**Hand-over after customer visit: reception robot**

The customer is a specialist maker of kiosks and exhibition equipment that sells through dealers. It wants a wheeled reception robot for hotels, clinics and showrooms, 300 a year. The robot greets visitors, leads them to a room, shows information on a 27 inch touchscreen in its chest and prints tickets. It has two arms that wave and point but carry nothing, and a head that turns.

**Place and size**
- Indoors, among people, on hard floors and thin carpet.
- At most 700 wide, 650 deep and 1,700 mm high with arms down, and 70 kg.
- Turns on the spot in an 800 mm gap.
- The whole picture lies between 500 and 1,300 mm above the floor, for seated and standing visitors.

**Duty**
- At least 0.6 m/s, and 8 hours on a charge.
- Drives and parks on 1:12 ramps, and crosses 8 mm door sills.
- Notices people on every side and stops before a stair it drives towards.
- Arms rise from hanging to level ahead within 2 s; the head turns at least 40° each way.
- Anyone can stop it by hand. It then stays stopped until staff reset it.

**Rough handling**
- A 50 N push at 1.2 m height must not topple it.
- Children will pull the arms: 80 N at the tip, any direction.
- Taps of 20 N anywhere on the screen.

**Must fit**
- The existing charging dock: two sprung fingers, 82 and 130 mm above the floor, 25.5 V and 5 A, overnight. The robot may park 30 mm off centre.
- Thermal paper rolls 80 mm wide, 50 mm across, changed by reception staff but not by visitors.

**Service and making**
- Dealers change the battery on site with hand tools, the robot standing.
- The customer's moulding press takes pieces up to 400 x 600 mm. Two fitters do all the assembly.

**Design reasoning**

## What the lobby asks for

I budget 60 kg: chassis 21, battery 6.5, base skins 4.5, torso frame and joint drives 8, display 6, torso skins 7, electronics 3, arms 1.6, head 2.4.

- Ramp: 60 x 9.81 x 0.083 = 49 N, or 4.0 N m at an 82.5 mm wheel radius.
- Push: 50 N x 1.2 m = 60 N m.
- Arm: 80 N x 0.431 m = 34 N m.

## Layout

| Question | Chosen | Rival | Why the rival loses |
|---|---|---|---|
| Screen | upright, display 366 wide | sideways | 634 + two arms of about 80 = 794 mm; 700 allowed |
| Driven axle | under the middle, castor at each corner | at one end | the far end of a 520 base sweeps 437 mm, so 875 across; 800 allowed |
| Driven wheels | sprung | rigid | front castors on an 8 mm sill lift the middle 4 mm and the tyres off the floor |
| Large skins | formed ABS | moulded | the 520 mm square skirt exceeds the press |
| Arm drive | servo beside a hollow shaft | arm on the servo | 34 N m would bend the servo, and the arm's leads have no way through |

The screen leans back 9°. Its opening, 338 x 600, clears the panel's 336.2 x 597.7 picture.

## Grip and balance

Two 165 mm hub motors stand 380 apart. Each axle is clamped in a milled slider on two ground rods, pressed down by two springs. A spring is 13.5 mm compressed at 4.7 N/mm, so a pair gives 127 N. With the unit's own weight each tyre presses with about 160 N. Travel is 4 mm up and 12 down.

Castor pivots stand 175 mm ahead and behind. With 23 mm of trail, the nearest tipping line is at 152 mm. The springs carry part of the weight, so a 50 N push lifts the far castors. Once the tyres reach the end of their 12 mm, the robot leans 4.5°. With its mass central and about 470 mm up, that leaves 152 - 37 = 115 mm: 60 x 9.81 x 0.115 = 68 N m against 60. Sideways the robot first leans. After 4 mm of bump an acetal tube stops the slider, and the tyre props the robot at 190 mm. A lean of 5° leaves 148 mm of that, or 87 N m.

Braking is held to 1.2 m/s². With the centre of mass near 0.47 m, that takes 60 x 1.2 x 0.47 / 0.35 = 97 N off the rear castors, which carry about 117.

## Seeing people and stairs

The lidar stands in a 42 mm slot between two decks. Four 12 mm posts carry everything above; M6 bolts run from the torso frame through posts and decks into the pillars below. The cable duct stands at the rear. It hides a strip from the lidar, 40 / 210 = 0.19 m wide at 1 m and enough for a leg, so an ultrasonic sensor in the base's rear corner looks along it.

Two range sensors look ahead and two behind, dipping 35°. They meet the floor 430 mm before the trailing castors. Stopping from 0.7 m/s takes 0.7 x 0.05 + 0.7² / 2.4 = 0.24 m.

## Arms and head

A 0.8 kg arm with its middle 0.2 m out needs 1.6 N m. The servo's rated 2.1 N m through 30:60 teeth gives 4.2. The shaft is 20 mm steel with an 8 mm bore, in two bearings 50 mm apart. A sideways pull gives 34,500 / 765 = 45 MPa in the journal and 690 N on each bearing. A pull in the swing direction slips the servo's clutch until the arm meets its stop, a screw head 20 mm off the axis, with 34,500 / 20 = 1.7 kN.

The neck uses the same servo and pinion, with a 35 mm spindle and a 20 mm bore for the face and microphone leads. All three joints have hard stops 5° past their working range.

## Torso frame and skins

Two 25 x 25 x 1.5 uprights with braces carry a bent shoulder beam and four identical cross brackets. The push gives 22 MPa in the uprights before the braces help.

| Pieces | Material, process | What it asks of the shape |
|---|---|---|
| Base shell, band, skirt, front and rear shell, side covers | ABS, pressure formed, routed | 3 mm sheet (side covers 2.5), draft, openings cut afterwards |
| Arm halves, inlays, collar, head shells, skirt panel | ABS, moulded | draft, even walls; each arm is symmetrical, so its moulds serve both sides |
| Charging plate; visor, rear band, light rims | PC-ABS V0; PC; moulded | as above |
| Ears, neck sleeve, window rim, paper bay | resin, printed | no moulds for small trims |
| Floor plate, lower deck, shoulder beam | S235, 4, 3 and 4 mm, laser cut | rod holes reamed in a jig |
| Upper deck, head frame | 5052, laser cut | flat or simply bent |
| Brackets, battery straps | DC01, laser cut, bent | inside radius equal to thickness |
| Shoulder shafts, pinions | C45, turned; pinions hobbed | open ends for the tools |
| Housings, neck spindle, sliders | 6061-T6, turned or milled | bearing seats bored from one end |

Bought: motors with brakes, castors, servos, bearings, displays, computers, sensors, printer, battery.

## Power, stop and wiring

The battery holds 22.4 x 30 = 672 Wh. At an estimated mean of 75 W that is 9.0 hours. Charging at 5 A takes a little over 6 hours.

One stop button sits on the back, 964 mm up, and one on the front beside the collar, 1,214 mm up, for visitors at the screen. Either makes the wheel driver brake, and 0.6 s later two relays cut wheels and servos; stopping takes 0.7 / 1.2 = 0.58 s. Only a key switch on the back arms them again, as visitors could press a button. It sits above the stop, because the lidar's 42 mm slot has no room for a key. Down a ramp the robot still rolls at 0.6 - 0.5 x 0.6 = 0.3 m/s when the relays cut, and the motors' spring brakes, 6 / 0.0825 = 73 N against the slope's 49, must finish the stop; to be tested.

Looms rise through the rear duct and pass the joints with slack.

## Assembly and service

The fitters build small units on the bench: wheel units, wired lower deck, joints on the shoulder beam, display. They stack upward: floor plate, decks, torso frame, skirt, beam, display, rear shell, front shell, side covers, head, arms.

The charging plate is the battery's door. Four plate screws and two thumb screws free the battery, which slides out under its straps. A locked flap in the back takes the paper roll. A magnetic hatch opens on the host computer.

## Check against the brief

The larger base and the side drop sensors called for below aren't in the model that follows; both guard people and hold up its release.

| Target | Verdict |
|---|---|
| 700 x 650 x 1,700 mm | met: about 620 x 580 x 1,520 |
| Turn in 800 mm | met: about 660, arms down |
| 70 kg | 60 budgeted; to be weighed |
| Picture at 500 to 1,300 mm | met: opening 563 to 1,156 |
| 0.6 m/s | met: 0.7 |
| 8 hours | 9.0 with a new pack; mean draw to be tested |
| 1:12 ramp | climbing and parking met: 4.0 N m against 10 rated, brakes hold 6; hard braking downhill lifts the rear castors, so there the navigation computer, which feels the slope, holds braking to 0.5 m/s² and speed to 0.6 m/s: that takes 60 x (0.81 + 0.5) x 0.47 / 0.35 = 106 N of their 117 and stops in 0.39 m; to be tested |
| 8 mm sill, thin carpet | to be tested: on the sill the front castors need about 165 N, a grip of 0.5 |
| People on every side | met behind the duct: its strip hides a whole 0.1 m leg only from 0.1 x 210 / 40 = 0.53 m out. The ultrasonic sensor sits 0.28 m out and 30 mm beside the strip's middle, so the leg is at most 30 / 250, or 7°, off its axis; the posts' narrow strips to be tested |
| Stairs ahead or behind | 240 mm needed, 390 down a ramp, 430 seen; to be tested on dark floors and down a ramp |
| Arm level in 2 s | met: 90° at 60°/s, 1.5 s |
| Head 40° | met: 45° |
| Stop and reset | met: a stop button on the back and, as that is out of reach from the screen, one on the front, 260 - 9 = 251 mm behind the base's front edge; reset takes a key, which only staff have |
| 50 N push | to be tested: it lifts two castors, and then 68 N m against 60 is a thin margin until the base grows as the next line asks |
| 80 N on an arm | missed with the arm level: a pull straight ahead, 80 x 1.155 = 92 N m against 68, or sideways, against 87, can tip the robot. Castors and tyres must stand further out, to leave clearly more than 80 x 1.28 / (60 x 9.81) = 0.174 m after the lean in every direction, as a pull up and back acts 1.28 m from the rear castors' new line (1.155 up, about 0.55 along). The drop sensors must move out with the castors, and plates, shells and dock contacts have to be worked out anew round them; that costs depth and turning room, of which 70 and 140 mm are free. The shaft holds, at 45 MPa against C45's yield of over 300. The outer bearing isn't shown to: the end stop's 1.7 kN acts 13 mm beyond it and loads it with 1.7 x 63 / 50 = 2.1 kN, close to a 6804's static rating of about 2.3, so a stronger bearing or a stop further off the axis has to be worked out; end stop and bonded arm to be tested |
| 20 N on the screen | strength met: 79 MPa in the bracket, top corner, against DC01's yield of at least 140; that corner may give up to 3 mm, to be tested |
| Dock | met: contacts reach 47 mm each side, 30 asked |
| Paper rolls | met: 80 x 50 behind a lock |
| Battery change | met: six screws, robot standing |
| Press, 400 x 600 | met: longest moulded piece about 500 mm |
| Two fitters, 300 a year | not shown: the hours per robot have to be worked out from a timed first build |

Weak spots, all still open:
- Someone leaning on a top corner of the screen with 50 N takes the bracket to about 200 MPa, where it may bend for good; 3 mm brackets would bring that to 200 x 4 / 9 = 89 MPa.
- A child who pulls hard on a raised arm can tip the robot; the larger base is the cure, as a heavier floor plate gives only about 82 N m at the 70 kg allowed.
- 50 mm castors are small for sills; if the sill stops them, the larger base must take larger ones.
- No sensor watches for a stair beside the robot while it turns; a drop sensor must look down on each side, at the cost of two more inputs. Speakers and frame soles fill the deck there, so the sensors' places have to be worked out with the larger base.
- The shoulders have no brakes, so a raised arm may sink without power; if it drops fast enough to hurt, the servos need brakes.
- Eight hours needs 89% of the battery's new capacity. The customer has yet to say whether dealers may change it at that point; otherwise it must be larger.

design.py (build123d, millimetres) builds the pieces and their assembly, and ends with product, the parts list, where each made piece names the folder of its shop programs. Its other words: bodies: what moves as one, the first standing still; joins: how the copies of a body hold; joints: a tree, each at 0 in the pose drawn; stops: copies that meet at the end of a range; couples: gears, screws, belts and cables; rolls: how it runs on the floor; springs: their two ends; cables: drawn only; order: each copy with the way it comes from, and how far; show: about six seconds of the product at work; along: threaded on before the wire is fixed; yearly: how many are made in a year; spec: the ratings, loads, sizes and flows of such a product; drives: what moves each axis; tools: tool points with their payload; tolerances: datums, sizes and fits that matter, by piece. Part 1 of 5:

FILE: design.py
"""Reception robot with a 27 inch chest screen: differential drive base, two swinging arms, turning head."""
import math
from collections import namedtuple
from functools import cache

from build123d import *


def sin(angle):
    return math.sin(math.radians(angle))


def cos(angle):
    return math.cos(math.radians(angle))


def tan(angle):
    return math.tan(math.radians(angle))


def polar(radius, count, start=0):
    return [(radius * cos(start + 360 * k / count), radius * sin(start + 360 * k / count)) for k in range(count)]


def grid(width, length, x=0, y=0):
    return [(x + i * width / 2, y + j * length / 2) for i in (1, -1) for j in (-1, 1)]


# ---- Shells in general
WALL = 3  # formed ABS shells
MOULD_WALL = 2.5
BOND = 0.1  # glue line
SEAM = 1  # gap round doors and between shells
TRIM = 0.3  # a formed rim stands back from the next shell
DRAFT = 1.5

# ---- Base: a square with crowned sides
BASE_HALF, BASE_CORNER, BASE_CROWN = 260, 150, 15  # half width, corner radius, half angle of a side
BAND_Z, BAND_TOP, BAND_EDGE = 37, 93, 24
BASE_DRAFT = 1
BASE_TOP, BASE_EDGE, BASE_FLANGE = 226, 6, 18
SONAR_D, SONAR_ZS, SONAR_X, BLIND_Z = 14, (150, 176), 151, 186
PLATE_W, PLATE_H, PLATE_Z, PLATE_Y = 182, 130, 129, 264  # charging plate
PLATE_SCREWS, PLATE_PILOT, PLATE_BOSS = (160, 108), 2.6, 10
CONTACT_W, CONTACT_H, CONTACT_RISE, CONTACT_ZS, CONTACT_STUDS = 94, 18, 9, (82, 130), 30
RECEIVER_D, RECEIVER_Z = 20, 168
SURROUND_W, SURROUND_T = 3, 3  # the black frame round each contact
BUTTON_AT, BUTTON_D, BUTTON_HOLE = (212, 140), 12, 12.2  # power, at the rim of the lidar slot
BUTTON_L, BUTTON_PANEL, BUTTON_TRAVEL = 18, 2, 1.5

# ---- Skirt. Rows: height at the front and at the rear, half width, front, rear, fullness
SKIRT_Z = 266
SKIRT_ROWS = [(256, 256, 261, -261, 263, 2.8), (266, 266, 260, -260, 260, 2.8), (300, 325, 252, -257, 233, 2.95), (335, 385, 236, -246, 190, 3.3),
              (361, 434, 220, -228, 136, 4.1), (377, 467, 208, -205, 74, 5.8), (384, 487, 200, -186, 18, 10)]
PANEL_OUTLINE = [(-118, 226, 8), (0, 234, 700), (118, 226, 8), (100, 98, 8), (0, 106, 900), (-100, 98, 8)]
PANEL_SCREW_Y, PANEL_CUP_D = 126, 26

# ---- Torso. Its own frame has z up the screen's face and y into the body
LEAN, TORSO_Y, TORSO_Z, TORSO_HALF = 9, -177, 400, 192
TORSO_TOP, CHEST_BEND_Z, LID_FLAT, LID_END = 1250, 1195, (67, 178), (246, 1224)
CHEST_BEND_R, LID_R, EDGE_R, EDGE_W = 45, 150, 28, 17
CHEST_FOOT, CHEST_PULL = -26, 24  # lower end along the face; the forming tool's pull above level
SCREEN_W, SCREEN_H, SCREEN_S, BEZEL, BEZEL_DEPTH = 338, 600, 466, 7, 5.5  # the opening clears the active area of a 27 inch 16:9 panel, 336.2 x 597.7
WINDOW_W, WINDOW_H, WINDOW_S, WINDOW_RIM, WINDOW_RIM_T = 74, 26, 124, 6, 2  # depth camera
PAPER_W, PAPER_H, PAPER_S = 112, 7, 803
BACK_Y, BACK_Z, BACK_LEAN = 5, 480, 14  # the flat of the back, with the hatch
FLAP_Y, FLAP_Z, FLAP_LEAN = 213, 1150, 26  # the flat above it
KNEE_R, BACK_CORNER, BACK_DRAFT = 300, (36, 12), 1  # corner radius at waist and shoulders
HATCH_W, HATCH_H, HATCH_S, HATCH_R = 220, 346, 294, 8
FLAP_W, FLAP_H, FLAP_R, LOCK_S = 165, 124, 5, 42
STOP_Z, STOP_HOLE, FRONT_STOP_AT = 964, 22.3, (136, 46)  # the front one's place is across and up the slope above the screen
RESET_S, RESET_L = -110, 34  # key switch, on the flat below the flap

# ---- Shoulders and side covers; outlines are (y, z, corner radius) about the shoulder's axis
SHOULDER_Y, SHOULDER_Z = 90, 1155
COVER_H, COVER_R, COVER_FOOT = 23, 26, 437
COVER_OUTLINE = [(-274, -805, 29), (-139, 36, 40), (-22, 89, 145), (87, 89, 145), (168, 58, 29), (112, -66, 110), (-60, -146, 75), (-122, -400, 900), (-209, -805, 29)]
BOSS_D, BOSS_X, BOSS_HOLE, BOSS_DRAFT = 128, 225, 58, 14
STRIP_FRONT = [(-60, -42), (-112, -115), (-148, -225), (-180, -405), (-224, -674)]
STRIP_REAR = [(-38, -75), (-92, -132), (-130, -235), (-165, -405), (-211, -674)]
STRIP_T = 3

# ---- Arms. Rows: distance down the arm, inner and outer face from the root, half breadth, fullness
ARM_X, ARM_REST, ARM_ROOT_D = 228, 5, 122
ARM_ROWS = [(-66, 20, 32, 9, 2.2), (-60, 12, 41, 28, 2.3), (-45, 7, 52, 48, 2.5), (-25, 5, 61, 60, 2.7), (0, 7, 68, 65, 2.8), (40, 13, 74, 66, 2.8), (85, 19, 78, 64, 2.8), (150, 20, 77, 60, 2.8),
            (210, 17, 72, 54, 2.7), (272, 13, 65, 46, 2.6), (330, 9, 56, 38, 2.5), (390, 7, 43, 27, 2.3), (418, 9, 34, 18, 2.2), (431, 15, 26, 6, 2.1)]
INLAY = (14, 56, 257, 16)  # teardrops: centre and radius of each end
INNER_INLAY = (124, 42, 378, 16)
RIM_W, RIM_LEDGE, RIM_SINK, INLAY_T, RIM_GATE = 6, 3, 1.2, 2, (89, 0, 78.9)
ARM_RIBS, RIB_T, RIB_LEDGE, LUG_W, LUG_H, LUG_PLAY = (100, 180, 260), 1.8, 30, 6, 4, 0.2  # lugs on the inner half's ribs locate the outer half
ARM_PEGS, PEG_D = [(-48, 0), (34, 34), (34, -34)], 4  # they take the arm plate at one angle only
LED_BAR, LED_BAR_X, FOIL_INSET, FOIL_T = (200, 10, 2), 170, 14, 0.3

# ---- Neck and head. Rows: height above the neck, half width, front, rear, fullness
NECK_Y, NECK_D, HEAD_Z = 107, 116, 1294
COLLAR_W, COLLAR_Y, COLLAR_TOP, COLLAR_NOSE, COLLAR_EDGE, COLLAR_FLOOR = 224, (2, 190), 1272, 56, 10, 1260
CAMERA_Z, CAMERA_D = 1242, 10
CAMERA_SEAT_W, CAMERA_SEAT_L, CAMERA_SEAT_T, CAMERA_SEAT_R = 18, 20, 1.2, 2.5  # a rib behind the nose carries the camera's tail
BOWL_ROWS = [(0, 62, -64, 62, 2.1), (7, 74, -84, 74, 2.2), (18, 89, -104, 93, 2.35), (32, 103, -124, 114, 2.45), (55, 119, -140, 149, 2.55), (80, 127, -145, 171, 2.6), (105, 130, -147, 179, 2.6),
             (134, 131, -148, 182, 2.6)]
VISOR_ROWS = [*BOWL_ROWS[:-1], (130, 129, -145, 179, 2.6), (150, 123, -140, 170, 2.6), (172, 110, -128, 150, 2.6)]
BOWL_TOP, BOWL_LIP = 126, 3
BOWL_GATE = (0, 34, -BOWL_LIP)
HELMET_ROWS = [(88, 152, -172, 220, 2.7), (106, 149, -170, 215, 2.7), (131, 141, -164, 204, 2.7), (157, 127, -151, 183, 2.7), (183, 107, -125, 152, 2.6), (197, 92, -105, 130, 2.5), (210, 71, -79, 100, 2.4),
               (220, 44, -48, 64, 2.2), (224, 14, -12, 26, 2)]
BRIM = [(-190, 160, 0), (-130, 149, 90), (-58, 108, 40), (62, 97, 6), (72, 119, 12), (240, 121, 0)]  # side view of the helmet's edge
CROWN = (75, -112, 166, 2.8)  # half width, front, rear, fullness
FACE_NOTCH = [(103, 57), (115, 106), (121, 180)]
REAR_BAND = [(0, 62), (45, 58), (85, 46), (110, 44), (140, 50)]
REAR_BAND_Y, REAR_BAND_T = 66, 3.5
EAR_Y, EAR_W, EAR_Z, EAR_TOP, EAR_RIM = -2, 94, 38, 104, 9

UP = (Align.CENTER, Align.CENTER, Align.MIN)
DOWN = (Align.CENTER, Align.CENTER, Align.MAX)
FLIP = Location((0, 0, 0), (180, 0, 0))

# ---- Frames of the sub-assemblies
TORSO = Location((0, TORSO_Y, TORSO_Z), (-LEAN, 0, 0))
CHEST = Location((0, TORSO_Y, TORSO_Z), (90 - CHEST_PULL, 0, 0))
BACK = Plane((0, BACK_Y, BACK_Z), (-1, 0, 0), (0, cos(BACK_LEAN), -sin(BACK_LEAN))).location
FLAP = Plane((0, FLAP_Y, FLAP_Z), (-1, 0, 0), (0, cos(FLAP_LEAN), -sin(FLAP_LEAN))).location
SIDES = (1, -1)  # the robot's left and right
COVER = {side: Plane((side * TORSO_HALF, SHOULDER_Y, SHOULDER_Z), (0, 1, 0), (1, 0, 0)).location for side in SIDES}
ARM = {side: Plane((side * ARM_X, SHOULDER_Y, SHOULDER_Z), (0, -sin(ARM_REST), -cos(ARM_REST)), (side, 0, 0)).location for side in SIDES}
COLLAR = Location((0, NECK_Y, TORSO_TOP))
HEAD = Location((0, NECK_Y, HEAD_Z))

# ---- Threads: pitch and clearance hole
PITCH = {3: 0.5, 4: 0.7, 5: 0.8, 6: 1}
CLEAR = {3: 3.4, 4: 4.5, 5: 5.5, 6: 6.6}
CLINCH = {3: (4.2, 6.3, 1.5), 4: (5.4, 7.9, 2), 5: (6.4, 8.7, 2)}  # self-clinching nuts: hole, body, height
CONTACT_TAP, WASHER_T, WAVE_T = 6, 1.6, 0.5

# ---- Chassis
FLOOR_Z, FLOOR_T, DECK_T, UPPER_T, PILLAR_D, PILLAR_TAP = 70, 4, 3, 4, 16, 14
FLOOR_INSET = 22
FLOOR_TOP, DECK_TOP = FLOOR_Z + FLOOR_T, BASE_TOP + DECK_T
PILLAR_L = BASE_TOP - FLOOR_TOP
POST_D, POST_L, POST_SEAT, SEAT_L = 12, 42, 9, 2.5  # the slim posts in the lidar slot; their spigots enter both decks
UPPER_Z = DECK_TOP + POST_L
UPPER_TOP = UPPER_Z + UPPER_T
POSTS = grid(280, 244)
BAND_POSTS = grid(400, 210)
SHELL_SCREWS = [*polar(BASE_HALF - 12.5, 2), *polar(275, 4, 45)]
DUCT_AT, DUCT_D, DUCT_SPIGOT, DUCT_BORE = (112, 178), 40, 35.6, 32
LIDAR_D, LIDAR_H, LIDAR_SCREWS, LIDAR_LEAD = 76, 39, grid(40, 40), (0, 58)
LIDAR_HOLE = 12
PANEL_SEAT, PANEL_LEGS = UPPER_TOP + PILLAR_L - SKIRT_Z, [(side * 100, 208) for side in SIDES]
FOOT_W, FOOT_T, FOOT_Y, FOOT_HEEL = 44, 12, 170, 20
FOOT_SCREWS = grid(26, 2 * FOOT_Y)

# ---- Drop sensors. They stand on the upper deck and look down through it and out of the lidar slot, two ahead and two behind.
# Each meets the floor 430 before the castors; from 0.7 m/s, with 50 ms of delay and at 1.2 m/s2, the robot stops in 240
DROP_DIP, DROP_SPLAY, DROP_SPOTS, DROP_BACK = 35, 10, grid(310, 392), 17  # the beam crosses the deck at its spot, 17 from the lens
DROP_BODY, DROP_SLOT, DROP_TAPS = (35, 21, 13), (30, 26), 12
DROP_BRACKET_T, DROP_BRACKET_W, DROP_BRACKET_FOOT, DROP_BRACKET_H = 1.5, 22, 15, 25

# ---- Running gear
WHEEL_D, TYRE_W, TRACK, AXLE_D, AXLE_FLATS = 165, 46, 380, 16, 14
AXLE_Z, BUMP, DROOP = WHEEL_D / 2, 4, 12  # after its short bump travel a wheel props the robot against a push from the side
ROD_X, ROD_Y, ROD_D, ROD_SEAT, ROD_SCREW = 140, 38, 10, 7, 5  # the rods' spigots stand in holes that are reamed in a jig
RODS = grid(2 * ROD_X, 2 * ROD_Y)
SLIDER_W, SLIDER_L, SLIDER_LOW, SLIDER_HIGH, SLIDER_BOSS, SLIDER_FOOT = 32, 104, 9.5, 67.5, 42, -6.5  # heights from the axle
CLAMP_T, CLAMP_SCREWS, CLAMP_TAP = 8, grid(18, 29), 12  # tightened to 2 N m
LEAD_X, LEAD_NOTCH = 100, 14  # where the motor's lead turns up, and the floor's notch under it
BUSH_D, BUSH_L, BUSH_FLANGE, BUSH_T = 16, 10, 22, 3
BUFFER_BORE, BUFFER_T, STOP_TUBE_D, STOP_TUBE_BORE = 9.7, 3, 14, 11
SPRING_D, SPRING_WIRE, SPRING_COILS, SPRING_FREE = 20, 2.2, 9, 86.5
SPRING_Z = AXLE_Z + SLIDER_HIGH + BUSH_T
SPRING_L = BASE_TOP - SPRING_Z
STOP_TUBE_L = SPRING_L - BUMP - BUFFER_T
CASTORS = grid(244, 350)
CASTOR_D, CASTOR_W, CASTOR_PLATE, CASTOR_HOLES, CASTOR_TRAIL, CASTOR_T, CASTOR_STUD = 50, 20, 60, 48, 23, 2.5, 5
CASTOR_STUDS = [at for x, y in CASTORS for at in grid(CASTOR_HOLES, CASTOR_HOLES, x, y)]

# ---- Battery. The charging plate is its door: with that and the rear stop off, it slides out of the standing robot
BATTERY, BATTERY_Y, BATTERY_PLUG, BATTERY_DATA = (136, 290, 104), 40, (20, 60), (-35, 70)
DOOR_W, DOOR_ZS = 144, (72, 186)  # the opening behind the charging plate
STRAP_T, STRAP_W, STRAP_YS, STRAP_SCREW_X, STRAP_SPAN = 1.5, 25, (-50, 130), 85, 188
END_STOP_W, END_STOP_H, END_STOP_FOOT, END_STOP_HOLES = 100, 36, 26, [(17, side * 35) for side in SIDES]
PAD_L, PAD_T, PAD_SQUEEZE = 80, 3, 0.5
STRAP_SCREWS = [(side * STRAP_SCREW_X, y) for y in STRAP_YS for side in SIDES]

# ---- Torso frame. Depths are from the chest's face, distances up it from its origin
TUBE, TUBE_WALL, UPRIGHT_X, UPRIGHT_D, UPRIGHT_TOP = 25, 1.5, 165, 50, 775
SOLE_T, SOLE_X, SOLE_Y = 6, (128, 186), (-158, 138)
SOLE_TOP = UPPER_TOP + SOLE_T
BRACE_ANGLE, BRACE_Y, CROSS_SS = 35, 100, (210, 615)
BRACKET_T, BRACKET_W, BRACKET_SS, FLANGE_D, FLANGE_HOLE_D = 2, 40, (WINDOW_S, 290, 570, 745), 29, 36.5
RAIL_X, UNIT_SCREW_X = 100, 30
SLEEVE_D, SLEEVE_L, SLEEVE_PLAY = {5: 8, 6: 10}, TUBE - TUBE_WALL, 0.2  # sleeves keep the bolts from crushing the uprights
SIDE_FRONT, SIDE_SETBACK = 11, 230  # front edge of the rear shell's side walls, and how far it steps back at the shoulders
BLOCK_S, BLOCK_D, BLOCK_REACH, BLOCK_W, COVER_BLOCK_FLOOR = 74, 21, 29, 22, 5
DISPLAY, DISPLAY_FRONT = (366, 634, 30), 10.5
BEZEL_SS, BEZEL_BLOCK_T, BEZEL_REACH, GASKET_T = (340, 630), 5.4, 27, 10  # blocks beside the display hold the bezel on its foam gasket
HOST_TRAY_T, HOST_TRAY_S = 2, (BRACKET_SS[1] + BRACKET_SS[2]) / 2
BEAM_T, BEAM_TOP, BEAM_Y, BEAM_BOLT_SS = 4, 1207, (40, 156), (665, 712)
BEAM_HALF = UPRIGHT_X - TUBE / 2
BEAM_LEG = [(BEAM_Y[0], 1185), (-6, 1150), (-24, 1040), (60, 1030), (122, 1030), (BEAM_Y[1], 1120)]
LID_HOLE, LID_POSTS = 92, [(side * 90, 140) for side in SIDES]
STAY_SCREWS, STAY_W, STAY_T = [(side * 106, 144) for side in SIDES], 18, 8  # two stays tie the rear shell's top to the beam
STAY_HEEL, STAY_TOE, STAY_KNEE, STAY_REACH, STAY_DROP, STAY_RISE = 12, 16, 80, 98, 20, 22  # from the screw and from the beam's top
COVER_POSTS, FELT_D, FELT_BORE, FELT_T = polar(50, 2), 70, 60, 4
SEAT_LAP, MAGNET_D, HATCH_NOTCH_X = 10, 10, 62
HATCH_MAGNETS, FLAP_MAGNETS = grid(HATCH_W - 20, 290), [(side * 64, 44) for side in SIDES]
LOCK_D, LOCK_FLATS, LOCK_L, LOCK_CAM, LOCK_GRIP, LOCK_PLAY = 19, 16, 16, 30, 16.2, 0.5
HOOK_W, HOOK_L, HOOK_GRIP, HOOK_X, FLAP_TIP = 18, 20, 6, 64, 20  # two hooks hold the flap's lower edge behind the shell until it is tipped out

# ---- Paper bay. Its section is (up the flap, out of it): the roll drops into a trough, and the roof leads the paper to the outlet
BAY_W, BAY_WALL, BAY_MOUTH, BAY_OUTLET, CAM_NOTCH = 90, 2, (-42, 57), (-28, -72), (68, 20)
BAY_SECTION = [(BAY_MOUTH[1], 0), (BAY_MOUTH[1], -24), (BAY_OUTLET[0] + 2, BAY_OUTLET[1]), (BAY_OUTLET[0] - 2, BAY_OUTLET[1]), (-60, -52), (-60, -26), (BAY_MOUTH[0], -2 * (WALL + BOND)), (BAY_MOUTH[0], 0)]
ROLL_D, ROLL_W, ROLL_AT, GUIDE_S, GUIDE_L = 50, 80, (-35, -35.7), 796, 78

# ---- Shoulder and neck joints. z runs out along the axis from the beam's outer face; the gears run greased
MODULE, PINION_TEETH, WHEEL_TEETH, GEAR_W, GEAR_Z, BACKLASH = 1.5, 30, 60, 8, -6.5, 0.08
CENTRES = MODULE * (PINION_TEETH + WHEEL_TEETH) / 2
PINION_HUB, PINION_HUB_L, SERVO_SHAFT, SERVO_FLAT = 20, 9, 10, 4.3
KEY_W, KEY_L, KEY_SUNK, KEYWAY_DEPTH = 3, 16, 1.8, 1.4  # DIN 6885: the key drives the pinion, the set screw only keeps it from sliding
SERVO, SERVO_NOSE = (34, 62, 33), 15
SERVO_SCREWS = grid(26, 52, 0, SERVO_NOSE - SERVO[1] / 2)
BEARING_W, RING_STEP, FLANGE_T, SPIGOT_L, END_PLAY, SHAFT_END = 7, 3.8, 5, 2.5, 0.15, -5
PIN_D, PIN_L = 5, 20  # the neck's stop pin
GEAR_PIN_D, GEAR_PIN_L, GEAR_TAP = 3, 16, 8
DOWEL_D, DOWEL_L, DOWEL_DEEP, DOWEL_HOLE = 3, 10, 5, 3.1  # spring pins clock housing, arm and head; each servo learns its zero at the joint's hard stop
SEAT_PLAY, RELIEF = 0.02, 0.2  # the outer rings slide into their H7 seats; the shaft is relieved between its press seats
ARM_PILOT, PILOT_L, HUB_D, HUB_T, HUB_PCD, DOG = 20, 3, 52, 9, 40, 6  # the head of an M6 screw is the shoulder's stop dog
DOG_SLOT, DOG_DEPTH = 10.4, 6
ARM_PLATE_D, ARM_PLATE_T, ARM_PLATE_Z = 108, 4, WALL + BOND
SPINDLE_D, SPINDLE_PILOT, HEAD_PCD, HEAD_TAP = 44, 24, 33, 9
COLLAR_HOLE, COLLAR_SCREWS, COLLAR_TAP = 46, polar(28, 3, 90), 7
SHOULDER_RANGE, NECK_RANGE, OVERRUN = (-20 - ARM_REST, 90 - ARM_REST), (-45, 45), 5
Circlip = namedtuple("Circlip", "thick back lug gap groove slot")  # groove and slot: the groove's diameter and width
SHOULDER_CLIP, NECK_CLIP = Circlip(1.2, 3.2, 5.4, 6.6, 33.7, 1.3), Circlip(1.75, 4.4, 6.4, 7.3, 49.5, 1.85)  # DIN 472 32 x 1.2 and 47 x 1.75, with their grooves
PLIER_HOLE = 2.5
SUPPORT_T, SUPPORT_CLEAR = 2, 0.4  # a support ring under each circlip keeps its lugs off the bearing's inner ring
ABUTMENT_T, ABUTMENT_EDGE = 1.5, 0.15  # the neck spindle's narrow step bears on the inner ring through an abutment ring
# land: from the mouth to the outer bearing; step: the shaft's diameter beyond its journal, which passes the circlip's lugs
Drive = namedtuple("Drive", "shaft seat barrel flange circle spigot length land clip step abutment bore gear_circle swing")
SHOULDER_DRIVE = Drive(20, 32, 42, 70, 61, 38, 69, 12, SHOULDER_CLIP, 22, 0, 8, 14, SHOULDER_RANGE[1] - SHOULDER_RANGE[0])  # 6804 bearings
NECK_DRIVE = Drive(35, 47, 62, 84, 73, 54, COLLAR_FLOOR - MOULD_WALL - BEAM_TOP, 8.5, NECK_CLIP, 36, ABUTMENT_T, 20, 27.5, NECK_RANGE[1] - NECK_RANGE[0])  # 6807 bearings
PIN_AT, DOG_AT = (0, NECK_DRIVE.circle / 2), (0, HUB_PCD / 2)
HOUSING_DOWEL, HUB_DOWEL, SPINDLE_DOWEL = (0, SHOULDER_DRIVE.circle / 2), (0, -HUB_PCD / 2), (HEAD_PCD / 2, 0)

# ---- Inside the head
HEAD_FRAME_T, HEAD_FRAME_W, HEAD_FRAME_TOP, HEAD_FRAME_FRONT = 3, 90, 190, -88
HEAD_POST_D, HEAD_POST_Y, HEAD_POST_Z = 10, 51, MOULD_WALL + HEAD_FRAME_T  # it props the frame's open side
HEAD_POST_L = HEAD_FRAME_TOP - HEAD_FRAME_T - HEAD_POST_Z
HELMET_SCREWS, MIC_Y = grid(70, 120, 0, 5), 5
MIC_PORTS = [(x, y + MIC_Y) for x, y in polar(30, 6)]
HELMET_GATE = (0, MIC_Y, HELMET_ROWS[-1][0])
MIC_SCREWS = [(x, y + MIC_Y) for x, y in polar(37, 2, 90)]
MIC_POST, MIC_T, MIC_SEAL_D, MIC_SEAL_BORE, MIC_SEAL_T, MIC_SQUEEZE = 20, 2, 10, 4, 3, 1  # a foam ring seals each microphone to its own duct in the helmet
MIC_Z = HEAD_FRAME_TOP + MIC_POST
MIC_DUCT_Z = MIC_Z + MIC_T + MIC_SEAL_T - MIC_SQUEEZE
FACE_SCREEN, FACE_Z, FACE_SCREWS = (165, 100, 8), 106, grid(64, 50)

# ---- Boxed electronics: place, size and number of sockets. Each has a screw ear at both ends
Unit = namedtuple("Unit", "at size sockets")
HOST_TRAY = TORSO * Plane((0, UPRIGHT_D + TUBE + HOST_TRAY_T, HOST_TRAY_S), (-1, 0, 0), (0, 1, 0)).location
FLOOR, UPPER = Location((0, 0, FLOOR_TOP)), Location((0, 0, UPPER_TOP))
WHEEL_DRIVER = Unit(FLOOR * Location((0, -184), -90), (97, 140, 31), 5)
SENSOR_HUB = Unit(Plane((0, 205, BASE_TOP), (0, 1, 0), (0, 0, -1)).location, (36, 140, 12), 10)  # under the lower deck, just inside the battery's door
NAVIGATOR = Unit(UPPER * Location((84, -98)), (80, 130, 34), 10)
CONVERTER = Unit(UPPER * Location((-88, -98)), (64, 64, 30), 2)
FUSE_BLOCK = Unit(UPPER * Location((-60, 162)), (44, 91, 28), 7)
MAIN_SWITCH = Unit(UPPER * Location((52, 176)), (46, 46, 30), 0)
SPEAKERS = [Unit(UPPER * Location((side * 213, 0)), (44, 96, 28), 1) for side in SIDES]
HOST = Unit(HOST_TRAY * Location((48, 0)), (110, 190, 30), 10)
AMPLIFIER = Unit(HOST_TRAY * Location((-66, -66)), (55, 70, 20), 3)
SERVO_CONTROLLER = Unit(HOST_TRAY * Location((-66, 52)), (60, 110, 20), 6)
UPPER_UNITS = [NAVIGATOR, CONVERTER, FUSE_BLOCK, MAIN_SWITCH, *SPEAKERS]
EAR_T, EAR_L, SOCKET_H = 2, 12, 6
KNOB_D, KNOB_L, SWITCH_STUDS = 40, 24, [(side * 15, -MAIN_SWITCH.size[1] / 2, 18) for side in SIDES]  # the main switch stands handle up under the skirt panel
FAN_Y, FAN_S, FAN_T, FAN_PITCH = -95, 80, 25, 71.5
FAN_SCREWS = grid(FAN_PITCH, FAN_PITCH, 0, FAN_Y)[1:3]
BOARD, BOARD_CORNER, BOARD_Y, BOARD_POST = (170, 120, 1.6), 3, 42, 8
BOARD_HOLES = [(i * (BOARD[0] / 2 - 5), j * (BOARD[1] / 2 - 5)) for i in (-1, 0, 1) for j in (-1, 0, 1) if i or j]
BOARD_PLUGS = {"battery": (68, 46), "switch": (46, 46), "charge": (74, 9), "logic": (-32, 46), "drive": (-68, 9), "servo": (-72, 30),
               "buttons": (77, -13), "run": (77, -26), "stop": (77, -37), "computer": (40, -53)}
POWER_BOARD = UPPER * Location((0, BOARD_Y, BOARD_POST))


def side_x(depth):
    """The rear shell's side at a depth behind the chest's face."""
    return TORSO_HALF - (depth - SIDE_FRONT) * tan(BACK_DRAFT)


def on_side(side, depth, s):
    """The frame on a side wall, z pointing out and y into the torso."""
    return TORSO * Plane((side * side_x(depth), depth, s), (0, 0, -side), (side * cos(BACK_DRAFT), sin(BACK_DRAFT), 0)).location


def ears(unit):
    return [unit.at * Location((0, end * (unit.size[1] + EAR_L) / 2, EAR_T)) for end in SIDES]


def socket_ys(unit):
    return [(k + 0.5 - unit.sockets / 2) * unit.size[1] / unit.sockets for k in range(unit.sockets)]


SIDE_SCREWS = [on_side(side, FLANGE_HOLE_D, s) for side in SIDES for s in BRACKET_SS[1:3]]
COVER_BLOCKS = [on_side(side, FLANGE_HOLE_D, BRACKET_SS[0]) for side in SIDES]
BLOCK_SCREWS = [on_side(side, BLOCK_D, BLOCK_S) for side in SIDES]
BEZEL_SCREWS = [on_side(side, BLOCK_D, s) for side in SIDES for s in BEZEL_SS]
TAPE_W, TAPE_T, TAPE_LEAD = 10, 2, (88, 600)
TAPE_LEADS = [on_side(side, *TAPE_LEAD) for side in SIDES]
BLOCKS, BEZEL_BLOCKS = ([at * Location((0, 0, -WALL)) for at in screws] for screws in (BLOCK_SCREWS, BEZEL_SCREWS))
DROP_MOUNTS = [UPPER * Location((x, y), 90 - math.copysign(90, y) - math.copysign(DROP_SPLAY, x * y)) for x, y in DROP_SPOTS]  # y looks outward
DROP_LENS = Plane((0, -DROP_BACK * cos(DROP_DIP), DROP_BACK * sin(DROP_DIP)), (1, 0, 0), (0, cos(DROP_DIP), -sin(DROP_DIP))).location
DROP_SIDE_SCREWS = [DROP_LENS * Location((DROP_BODY[0] / 2, end * DROP_TAPS / 2, -DROP_BODY[2] / 2), (0, 90, 0)) for end in SIDES]
DROP_BRACKET = Location(((DROP_BODY[0] + DROP_BRACKET_T) / 2, -(DROP_BACK + DROP_BODY[2] / 2) * cos(DROP_DIP), 0))
DROP_FOOT_SCREWS = [DROP_BRACKET * Location((DROP_BRACKET_FOOT - 5, end * 6, DROP_BRACKET_T)) for end in SIDES]
WHEELS = [Plane((side * TRACK / 2, 0, AXLE_Z), (0, side, 0), (side, 0, 0)).location for side in SIDES]
SLIDERS = [Location((side * ROD_X, 0, AXLE_Z)) for side in SIDES]
CASTOR_FRAMES = [Location((x, y, FLOOR_Z), (0, 0, -90)) for x, y in CASTORS]
# Each joint: its frame (the servo lies at -y), the turn of its housing with the stop, and of its shaft
SHOULDERS = [Plane((side * BEAM_HALF, SHOULDER_Y, SHOULDER_Z), (0, side, 0), (side, 0, 0)).location for side in SIDES]
NECK = Location((0, NECK_Y, BEAM_TOP), (0, 0, 90))
AXES = [*SHOULDERS, NECK]
STOP_TURNS = [*(-side * (ARM_REST + sum(SHOULDER_RANGE) / 2) for side in SIDES), 0]
SHAFT_TURNS = [*(-side * ARM_REST for side in SIDES), 0]
HOUSINGS = [at * Rotation(0, 0, turn) for at, turn in zip(AXES, STOP_TURNS)]
SHAFTS = [at * Rotation(0, 0, turn) for at, turn in zip(AXES, SHAFT_TURNS)]
SERVOS = [at * Location((0, -CENTRES, 0)) for at in AXES]
PINIONS = [at * Rotation(0, 0, 90 + 180 / PINION_TEETH - turn * WHEEL_TEETH / PINION_TEETH) for at, turn in zip(SERVOS, SHAFT_TURNS)]
DRIVES = [SHOULDER_DRIVE, SHOULDER_DRIVE, NECK_DRIVE]


# ---- Modelling helpers
def even(rows, count):
    """Rows at even steps, on curves that pass through the given ones without overshooting."""
    steps = [math.dist(a[:-1], b[:-1]) for a, b in zip(rows, rows[1:])]
    rates = [[(v - u) / h for u, v in zip(a, b)] for a, b, h in zip(rows, rows[1:], steps)]
    slopes = [rates[0], *([2 * p * q / (p + q) if p * q > 0 else 0 for p, q in zip(a, b)] for a, b in zip(rates, rates[1:])), rates[-1]]
    out = []
    for i in range(count):
        s, k = i * sum(steps) / (count - 1), 0
        while k < len(steps) - 1 and s > steps[k]:
            s, k = s - steps[k], k + 1
        t, h = s / steps[k], steps[k]
        out.append([(1 + 2 * t) * (1 - t) ** 2 * a + t * (1 - t) ** 2 * h * p + t * t * (3 - 2 * t) * b + t * t * (t - 1) * h * q for a, b, p, q in zip(rows[k], rows[k + 1], slopes[k], slopes[k + 1])])
    return out


def oval(centre, u, v, fullness, count):
    """Points of a superellipse with the half axes u and v."""
    turns = [(cos(360 * k / count), sin(360 * k / count)) for k in range(count)]
    return [Vector(centre) + (Vector(u) * c + Vector(v) * s) / (abs(c) ** fullness + abs(s) ** fullness) ** (1 / fullness) for c, s in turns]


def closed_spline(points):
    return Wire([Edge.make_spline(points, periodic=True, parameters=list(range(len(points) + 1)))])


def skin(rings, depth=0):
    """The solid lofted through rings of points, or the one that lies a given depth inside it."""
    def tangent(before, here, after):
        return sum(((b - a) / (b - a).length ** 2 for a, b in ((before, here), (here, after)) if (b - a).length), Vector())

    wires, last = [], len(rings) - 1
    for i, ring in enumerate(rings):
        cap = (ring[0] - ring[len(ring) // 2]).cross(ring[len(ring) // 4] - ring[0]).normalized() * (-1 if i == 0 else 1)
        points = []
        for j, p in enumerate(ring):
            out = tangent(ring[j - 1], p, ring[(j + 1) % len(ring)]).cross(tangent(rings[max(i - 1, 0)][j], p, rings[min(i + 1, last)][j])).normalized()
            points.append(p - (out if 0 < i < last else (out + cap) / (1 + out.dot(cap))) * depth)
        wires.append(closed_spline(points))
    return Solid.make_loft(wires)


def prism(face, plane, start, end):
    """A sketch on a plane, extruded from start to end."""
    with BuildPart() as part:
        with BuildSketch(plane.offset(start)):
            add(face)
        extrude(amount=end - start, dir=plane.z_dir)
    return part.part


def rounded(corners):
    """A polygon of (u, v, radius)."""
    with BuildSketch() as sketch:
        Polygon(*[c[:2] for c in corners], align=None)
        for u, v, radius in corners:
            if radius:
                fillet(sketch.vertices().sort_by_distance((u, v, 0))[0], radius)
    face = sketch.face()
    return face if face.normal_at().Z > 0 else -face


def grown(face, amount):
    return Face(face.outer_wire().offset_2d(amount)) if amount else face


def under(points, floor):
    """All that lies between a smooth curve and the line v = floor."""
    with BuildSketch() as sketch:
        with BuildLine():
            Spline(*points)
            Polyline(points[-1], (points[-1][0], floor), (points[0][0], floor), points[0])
        make_face()
    return sketch.face()


def teardrop(sizes, inset=0):
    top, top_r, tip, tip_r = sizes
    slope = math.degrees(math.asin((top_r - tip_r) / (tip - top)))
    (ax, ay), (bx, by) = [(x + (r - inset) * sin(slope), (r - inset) * cos(slope)) for x, r in ((top, top_r), (tip, tip_r))]
    with BuildSketch() as sketch:
        with BuildLine():
            ThreePointArc((ax, ay), (top - top_r + inset, 0), (ax, -ay))
            Line((ax, -ay), (bx, -by))
            ThreePointArc((bx, -by), (tip + tip_r - inset, 0), (bx, by))
            Line((bx, by), (ax, ay))
        make_face()
    return sketch.face()


def point(frame, *at):
    return (frame * Location(at)).position


def within(frame, shape):
    """A shape given in the robot's frame, as seen from another frame."""
    return shape.moved(frame.inverse())


def flat(frame, places):
    """The (x, y) of other frames on this one."""
    return [tuple((frame.inverse() * at).position)[:2] for at in places]


def tap(d, depth):
    """A blind tapped hole below z = 0, with its core hole and the drill's point."""
    core, drilled = (d - PITCH[d]) / 2, depth + 2 * PITCH[d]
    return turned([(0, 0), (d / 2, 0), (d / 2, -depth), (core, -depth), (core, -drilled), (0, -drilled - core / tan(59))])


def blind(d, depth):
    """A drilled hole below z = 0."""
    return turned([(0, 0), (d / 2, 0), (d / 2, -depth), (0, -depth - d / 2 / tan(59))])


def turned(profile):
    """A polygon of (radius, z), revolved about z."""
    with BuildPart() as part:
        with BuildSketch(Plane.XZ):
            Polygon(*profile, align=None)
        revolve(axis=Axis.Z)
    return part.part


def sleeve(outer, bore, length):
    return turned([(bore / 2, 0), (outer / 2, 0), (outer / 2, length), (bore / 2, length)])


def circles(*groups):
    """A sketch of holes, from pairs of diameter and places."""
    with BuildSketch() as sketch:
        for d, places in groups:
            with Locations(*places):
                Circle(d / 2)
    return sketch.sketch


def folded(line, thickness, width):
    """A bent strip from its centre line in (x, z), with an inside radius of one thickness."""
    with BuildPart() as strip:
        with BuildSketch(Plane.XZ):
            with BuildLine():
                FilletPolyline(*line, radius=1.5 * thickness)
                offset(amount=thickness / 2, side=Side.BOTH, kind=Kind.INTERSECTION)
            make_face()
            for end, before in ((line[0], line[1]), (line[-1], line[-2])):
                with Locations(Location(end, math.degrees(math.atan2(end[1] - before[1], end[0] - before[0])))):
                    Rectangle(thickness, 2 * thickness, align=(Align.MIN, Align.CENTER), mode=Mode.SUBTRACT)
        extrude(amount=width / 2, both=True)
    return strip.part


# ---- Base shells
BASE_C = (BASE_HALF - BASE_CORNER) / (1 + tan(BASE_CROWN / 2))  # centre of a corner
BASE_SIDE_R = BASE_C / sin(BASE_CROWN) + BASE_CORNER


def base_outline(inset=0):
    r = BASE_CORNER - inset
    near, far, mid = BASE_C + r * sin(BASE_CROWN), BASE_C + r * cos(BASE_CROWN), BASE_C + r * cos(45)
    with BuildSketch() as sketch:
        with BuildLine():
            for turn in range(0, 360, 90):
                for arc in (((far, -near), (BASE_HALF - inset, 0), (far, near)), ((far, near), (mid, mid), (near, far))):
                    ThreePointArc(*[Vector(p).rotate(Axis.Z, turn) for p in arc])
        make_face()
    return sketch.face()


def base_cup(height, edge, depth=0, past=0):
    """A drafted cup of the base's outline, its mouth on z = 0."""
    with BuildPart() as cup:
        with BuildSketch(Plane.XY.offset(-past)):
            add(base_outline(depth - past * tan(BASE_DRAFT)))
        extrude(amount=height - depth + past, taper=BASE_DRAFT)
        fillet(cup.edges().group_by(Axis.Z)[-1], edge - depth)
    return cup.part


def base_wall(x, z, side):
    """The frame on the base's front (side -1) or rear (1) wall at x and z, its z pointing out."""
    turn = math.degrees(math.asin(x / BASE_SIDE_R))
    out = Vector(sin(turn), side * cos(turn), 0)
    at = Vector(0, side * (BASE_HALF - BASE_SIDE_R), z) + out * (BASE_SIDE_R - abs(z - BAND_TOP) * tan(BASE_DRAFT))
    return Plane(at, Vector(0, 0, 1).cross(out), out + Vector(0, 0, tan(BASE_DRAFT) * math.copysign(1, z - BAND_TOP))).location


BASE = Location((0, 0, BAND_TOP))
BAND = Location((0, 0, BAND_TOP), (0, 180, 0))
PLATE = Plane((0, PLATE_Y, PLATE_Z), (-1, 0, 0), (0, 1, 0)).location
BLIND_WAY = Vector(*DUCT_AT, 0).normalized()  # the cable duct hides this way from the lidar, so a sensor in the corner looks along it
BLIND_SONAR = Plane(Vector(BASE_C, BASE_C, BLIND_Z) + BLIND_WAY * (BASE_CORNER - (BLIND_Z - BAND_TOP) * tan(BASE_DRAFT)), Vector(0, 0, 1).cross(BLIND_WAY),
                    BLIND_WAY + Vector(0, 0, tan(BASE_DRAFT))).location
SONARS = [*(base_wall(x, z, -1) for x in (-SONAR_X, 0, SONAR_X) for z in SONAR_ZS), BLIND_SONAR]
CONTACT_SCREWS = [(x * CONTACT_STUDS / 2, z - PLATE_Z) for z in CONTACT_ZS for x in SIDES]


def plate_pilots(low, high):
    """The (x, z) of the pilot holes for the charging plate's screws."""
    return [(x, z) for x, z in grid(*PLATE_SCREWS, 0, PLATE_Z) if low < z < high]


def battery_door(frame, low, high):
    """What is cut from the rear wall behind the charging plate."""
    with BuildSketch() as sketch:
        with Locations((0, sum(DOOR_ZS) / 2)):
            Rectangle(DOOR_W, DOOR_ZS[1] - DOOR_ZS[0])
        add(circles((PLATE_PILOT, plate_pilots(low, high))))
    return within(frame, prism(sketch.sketch, Plane.XZ, -BASE_HALF - 5, 15 - BASE_HALF))


def band_openings():
    """Seen from below: wheels and castors reach through the floor."""
    with BuildSketch() as sketch:
        with Locations(*[(side * TRACK / 2, 0) for side in SIDES]):
            RectangleRounded(TYRE_W + 10, WHEEL_D, 8)
        with Locations(*CASTORS):
            Circle(CASTOR_D / 2 + CASTOR_TRAIL + 2)
    return sketch.sketch


def make_bottom_band():
    height = BAND_TOP - BAND_Z
    with BuildPart() as band:
        add(base_cup(height, BAND_EDGE))
        add(base_cup(height, BAND_EDGE, WALL, 1), mode=Mode.SUBTRACT)
        Box(600, 600, 2 * TRIM, mode=Mode.SUBTRACT)
        add(prism(band_openings(), Plane.XY, height - 8, height + 1), mode=Mode.SUBTRACT)
        with Locations(*[(x, y, height) for x, y in BAND_POSTS]):
            Cylinder(4.5 / 2, 12, mode=Mode.SUBTRACT)
        add(battery_door(BAND, 0, BAND_TOP), mode=Mode.SUBTRACT)
    return band.part


def make_base_shell():
    height = BASE_TOP - BAND_TOP
    with BuildPart() as shell:
        add(base_cup(height, BASE_EDGE))
        add(base_cup(height, BASE_EDGE, WALL, 1), mode=Mode.SUBTRACT)
        Box(600, 600, 2 * TRIM, mode=Mode.SUBTRACT)
        add(prism(base_outline(BASE_FLANGE), Plane.XY, height - 8, height + 1), mode=Mode.SUBTRACT)
        with Locations(*[(x, y, height) for x, y in SHELL_SCREWS]):
            Cylinder(CLEAR[3] / 2, 12, mode=Mode.SUBTRACT)
        with Locations(*[BASE.inverse() * at for at in SONARS]):
            Cylinder(SONAR_D / 2, 12, mode=Mode.SUBTRACT)
        add(battery_door(BASE, BAND_TOP, BASE_TOP), mode=Mode.SUBTRACT)
    return shell.part


def inner_wall_y(x, z):
    """The glue line inside the base's rear wall."""
    return BASE_HALF - BASE_SIDE_R + math.sqrt((BASE_SIDE_R - WALL - 1.5 * BOND - abs(z - BAND_TOP) * tan(BASE_DRAFT)) ** 2 - x * x)


PLATE_BOSSES = [Plane((x, inner_wall_y(x, z), z), (x, 0, 0), (0, 1, 0)).location for x, z in grid(*PLATE_SCREWS, 0, PLATE_Z)]
SEAM_TABS = [Rotation(0, 0, turn) * Location((0, inner_wall_y(0, BAND_TOP), BAND_TOP)) for turn in (90, 180, 270)]


def make_plate_boss():
    """Bonded inside the wall, for a screw of the charging plate.."""
    slope = math.degrees(math.asin(PLATE_SCREWS[0] / 2 / (BASE_SIDE_R - WALL)))
    with BuildPart() as boss:
        Cylinder(PLATE_BOSS / 2, 2 * PLATE_BOSS)
        split(bisect_by=Plane((0, 0, 0), z_dir=(sin(slope), 0, cos(slope))), keep=Keep.BOTTOM)
        Hole(PLATE_PILOT / 2)
    return boss.part


def make_seam_tab():
    """Bonded in the band."""
    with BuildPart() as tab:
        with BuildSketch(Plane.YZ):
            Polygon((-12 * tan(BASE_DRAFT), -12), (0, 0), (-0.5, 7), (-2, 12), (-4, 12), (-4, -12), align=None)
        extrude(amount=10, both=True)
    return tab.part


def plate_body(depth=0):
    with BuildPart() as body:
        with BuildSketch(Plane.XY.offset(-depth)):
            RectangleRounded(PLATE_W - 2 * depth, PLATE_H - 2 * depth, 6 - depth)
        extrude(amount=-20, taper=-DRAFT)
    return body.part


def plate_outside():
    with BuildPart() as body:
        add(plate_body())
        with Locations((0, RECEIVER_Z - PLATE_Z, 0)):
            Box(34, 34, 1, mode=Mode.SUBTRACT)
            Cylinder(RECEIVER_D / 2 - 2, 8, mode=Mode.SUBTRACT)
        with Locations(*CONTACT_SCREWS):
            Cylinder(3.4 / 2, 8, mode=Mode.SUBTRACT)
        with Locations(*grid(*PLATE_SCREWS)):
            Cone(2.2, 1.9, 20, rotation=(180, 0, 0), align=UP, mode=Mode.SUBTRACT)
    return body.part


def plate_room():
    with BuildPart() as room:
        add(plate_body(MOULD_WALL))
        with Locations(*grid(*PLATE_SCREWS)):
            Cone(4.3, 4, 24, rotation=(180, 0, 0), align=UP, mode=Mode.SUBTRACT)
    return room.part


def plate_below():
    """The base's rear wall, on which the plate seats."""
    with BuildPart() as wall:
        with BuildSketch(Plane.YZ):
            Polygon((0, 0), (BASE_SIDE_R - BAND_TOP * tan(BASE_DRAFT), 0), (BASE_SIDE_R, BAND_TOP), (BASE_SIDE_R - 160 * tan(BASE_DRAFT), BAND_TOP + 160), (0, BAND_TOP + 160), align=None)
        revolve(axis=Axis.Z)
    return within(PLATE, wall.part.moved(Location((0, BASE_HALF - BASE_SIDE_R + 0.03, 0), (0, 0, 180))))


def make_charging_plate():
    with BuildPart() as plate:
        add(plate_outside())
        add(plate_room(), mode=Mode.SUBTRACT)
        add(plate_below(), mode=Mode.SUBTRACT)
    return plate.part


def contact_outline():
    with BuildSketch() as sketch:
        with BuildLine():
            Polyline((CONTACT_W / 2, CONTACT_RISE / 2), (CONTACT_W / 2, 0), (-CONTACT_W / 2, 0), (-CONTACT_W / 2, CONTACT_RISE / 2))
            ThreePointArc((-CONTACT_W / 2, CONTACT_RISE / 2), (0, CONTACT_RISE), (CONTACT_W / 2, CONTACT_RISE / 2))
        make_face()
    return sketch.face()


def make_charging_contact():
    """It lies on y = 0; z is its height on the robot."""
    with BuildPart() as contact:
        add(prism(contact_outline(), Plane.XY, -CONTACT_H / 2, CONTACT_H / 2))
        with Locations(*[Location((side * CONTACT_STUDS / 2, 0, 0), (90, 0, 0)) for side in SIDES]):
            add(tap(3, CONTACT_TAP), mode=Mode.SUBTRACT)
    return contact.part


def make_contact_surround():
    with BuildPart() as surround:
        with BuildSketch():
            RectangleRounded(CONTACT_W + 2 * SURROUND_W, CONTACT_H + 2 * SURROUND_W, 2)
            Rectangle(CONTACT_W + 0.4, CONTACT_H + 0.4, mode=Mode.SUBTRACT)
        extrude(amount=SURROUND_T)
    return surround.part


# ---- Skirt
SKIRT = Location((0, 0, SKIRT_Z))


@cache
def skirt_skin(depth=0):
    return skin([oval((0, (y0 + y1) / 2, (z0 + z1) / 2 - SKIRT_Z), (0, (y0 - y1) / 2, (z0 - z1) / 2), (half, 0, 0), n, 48) for z0, z1, half, y0, y1, n in even(SKIRT_ROWS, 14)], depth)


def face_y(z):
    return TORSO_Y + (z - TORSO_Z) * tan(LEAN)


def waist_z(y):
    """Height of the skirt's sloping top."""
    z0, z1, _, y0, y1, _ = SKIRT_ROWS[-1]
    return z0 + (z1 - z0) * (y - y0) / (y1 - y0)


def waist_opening():
    front, rear, half = face_y(waist_z(TORSO_Y) - WALL) - SEAM, BACK_Y + SEAM + 0.5, TORSO_HALF + SEAM
    corners = [(half - 12, front, 25), (half, front + 5, 3.5), (side_x(rear - front) + SEAM + 0.5, rear, BACK_CORNER[0] - 4)]
    return rounded(corners + [(-x, y, radius) for x, y, radius in corners[::-1]])


def panel_outline(inset=0):
    return grown(rounded(PANEL_OUTLINE), -inset)

@cache
def panel_outside():
    with BuildPart() as body:
        with BuildSketch(Plane((0, -SEAM / 2, 0))):
            add(panel_outline(-0.3))
        extrude(amount=220, taper=0.6)
        add(skirt_skin(), mode=Mode.INTERSECT)
        Box(600, 600, 2 * (UPPER_TOP - SKIRT_Z - 1), mode=Mode.SUBTRACT)
        with Locations((0, PANEL_SCREW_Y, PANEL_SEAT + WALL)):
            Cone(PANEL_CUP_D / 2 - 4, PANEL_CUP_D / 2 + 2, 30, align=UP, mode=Mode.SUBTRACT)
            Cone(3.2, 3.4, 10, mode=Mode.SUBTRACT)
    return body.part


@cache
def panel_room():
    with BuildPart() as legs:
        with BuildSketch(Plane.XY.offset(UPPER_TOP - SKIRT_Z)):
            with Locations(*PANEL_LEGS):
                Rectangle(1.5, 12)
        extrude(amount=90, taper=-0.5)
    with BuildPart() as room:
        add(skirt_skin(WALL))
        add(legs.part, mode=Mode.SUBTRACT)
        with Locations((0, PANEL_SCREW_Y, PANEL_SEAT)):
            Cone(PANEL_CUP_D / 2 - 1.6, PANEL_CUP_D / 2 + 6.4, 40, align=UP, mode=Mode.SUBTRACT)
    return room.part


def make_skirt_panel():
    with BuildPart() as panel:
        add(panel_outside())
        add(panel_room(), mode=Mode.SUBTRACT)
    return panel.part


def skirt_foot(side):
    """Bonded to the skirt's front (-1) or rear (1) wall and screwed to the upper deck."""
    with BuildPart() as foot:
        with BuildSketch(Plane.YZ):
            add(rounded([(side * y, UPPER_TOP - SKIRT_Z + z, 0) for y, z in ((FOOT_Y - FOOT_HEEL, 0), (270, 0), (270, 24), (238, 24), (222, FOOT_T), (FOOT_Y - FOOT_HEEL, FOOT_T))]))
        extrude(amount=FOOT_W / 2, both=True)
        add(skirt_skin(WALL + BOND), mode=Mode.INTERSECT)
        with Locations(*[(x, y, 0) for x, y in FOOT_SCREWS]):
            Cylinder(CLEAR[3] / 2, 60, mode=Mode.SUBTRACT)
    return foot.part


def make_front_skirt_foot():
    return skirt_foot(-1)


def make_rear_skirt_foot():
    return skirt_foot(1)


def make_skirt():
    with BuildPart() as skirt:
        add(skirt_skin())
        add(skirt_skin(WALL), mode=Mode.SUBTRACT)
        Box(600, 600, 50, align=DOWN, mode=Mode.SUBTRACT)
        for opening in (waist_opening(), panel_outline()):
            add(prism(opening, Plane.XY, 10, 250), mode=Mode.SUBTRACT)
    return skirt.part


# ---- Front shell
def chest_profile(depth=0):
    with BuildSketch() as sketch:
        add(rounded([(face_y(150), 150, 0), (LID_END[0] + 40, 150, 0), (LID_END[0] + 40, LID_END[1] - 40 * (TORSO_TOP - LID_END[1]) / (LID_END[0] - LID_FLAT[1]), 0),
                     (LID_FLAT[1], TORSO_TOP, LID_R), (LID_FLAT[0], TORSO_TOP, LID_R), (face_y(CHEST_BEND_Z), CHEST_BEND_Z, CHEST_BEND_R)]))
    return grown(sketch.face(), -depth)


FACE = TORSO * Location((0, 0, 0), (90, 0, 0))  # on the chest: y up the face, z out of it


@cache
def chest_body(depth=0):
    """The front shell's forming shape, wider and longer than the trimmed shell."""
    half = TORSO_HALF - EDGE_W + EDGE_R - depth
    with BuildPart() as body:
        add(prism(chest_profile(depth), Plane.YZ, -half, half))
        fillet([e for e in body.edges() if abs(e.center().X) > 1 and e.center().Z > 400 and e.center().Y < LID_END[0] + 20], EDGE_R - depth)
        slope, grow = BEZEL / BEZEL_DEPTH, depth * math.hypot(BEZEL, BEZEL_DEPTH) / BEZEL_DEPTH
        with BuildSketch(Plane(FACE).offset(1 - depth)):  # bevelled recess round the screen
            with Locations((0, SCREEN_S)):
                out = BEZEL + grow + (1 - depth) * slope
                RectangleRounded(SCREEN_W + 2 * out, SCREEN_H + 2 * out, out + 3.5)
        with BuildSketch(Plane(FACE).offset(-BEZEL_DEPTH - depth - 1.5)):
            with Locations((0, SCREEN_S)):
                out = grow - (depth + 1.5) * slope
                RectangleRounded(SCREEN_W + 2 * out, SCREEN_H + 2 * out, out + 3.5)
        loft(ruled=True, mode=Mode.SUBTRACT)
    return within(CHEST, body.part)


def chest_openings():
    with BuildSketch() as sketch:
        with Locations((0, SCREEN_S)):
            RectangleRounded(SCREEN_W, SCREEN_H, 3.5)
        with Locations((0, WINDOW_S)):
            SlotOverall(WINDOW_W, WINDOW_H)
        with Locations((0, PAPER_S)):
            SlotOverall(PAPER_W, PAPER_H)
    return sketch.sketch


def make_front_shell():
    foot, end = point(CHEST.inverse() * TORSO, 0, 0, CHEST_FOOT), point(CHEST.inverse(), 0, *LID_END)
    with BuildPart() as shell:
        add(chest_body())
        add(chest_body(WALL), mode=Mode.SUBTRACT)
        with Locations((0, foot.Y, end.Z)):
            Box(2 * TORSO_HALF, 1000, 400, align=(Align.CENTER, Align.MIN, Align.MIN), mode=Mode.INTERSECT)
        add(prism(chest_openings(), Plane(CHEST.inverse() * FACE), -30, 5), mode=Mode.SUBTRACT)
        with Locations(CHEST.inverse() * FRONT_STOP):
            Cylinder(STOP_HOLE / 2, 20, mode=Mode.SUBTRACT)
        with Locations(CHEST.inverse() * COLLAR):
            Cylinder(LID_HOLE / 2, 30, mode=Mode.SUBTRACT)
            with Locations(*[(x, y - NECK_Y) for x, y in LID_POSTS]):
                Cylinder(4.5 / 2, 30, mode=Mode.SUBTRACT)
    return shell.part


def make_sensor_window():
    with BuildPart() as pane:
        with BuildSketch():
            SlotOverall(WINDOW_W + 12, WINDOW_H + 12)
        extrude(amount=2)
    return pane.part


def make_window_rim():
    with BuildPart() as rim:
        with BuildSketch():
            SlotOverall(WINDOW_W + 2 * WINDOW_RIM, WINDOW_H + 2 * WINDOW_RIM)
            SlotOverall(WINDOW_W, WINDOW_H, mode=Mode.SUBTRACT)
        extrude(amount=WINDOW_RIM_T)
        fillet(rim.edges().group_by(Axis.Z)[-1], WINDOW_RIM_T - 0.5)
    return rim.part


def edge_block(reach, thickness, hole):
    """Bonded inside the front shell's edge."""
    with BuildPart() as block:
        with Locations((0, reach - BLOCK_D, 0)):
            Box(BLOCK_W, reach, thickness, align=(Align.CENTER, Align.MAX, Align.MAX))
        add(within(BLOCKS[0], chest_body(WALL + BOND).moved(CHEST)), mode=Mode.INTERSECT)
        Cylinder(5 / 2, hole, align=DOWN, mode=Mode.SUBTRACT)  # for a heat-set insert M4
    return block.part


def make_shell_block():
    return edge_block(BLOCK_REACH, BLOCK_W, 9)


def make_bezel_block():
    return edge_block(BEZEL_REACH, BEZEL_BLOCK_T, BEZEL_BLOCK_T)


GASKET_FRAME = (*DISPLAY[:2], 4), (SCREEN_W + 2 * BEZEL, SCREEN_H + 2 * BEZEL, BEZEL + 4)  # outside and opening: width, height, corner


def make_screen_gasket():
    """Stuck behind the bezel."""
    with BuildPart() as gasket:
        with BuildSketch():
            RectangleRounded(*GASKET_FRAME[0])
            RectangleRounded(*GASKET_FRAME[1], mode=Mode.SUBTRACT)
        extrude(amount=GASKET_T)
    return gasket.part
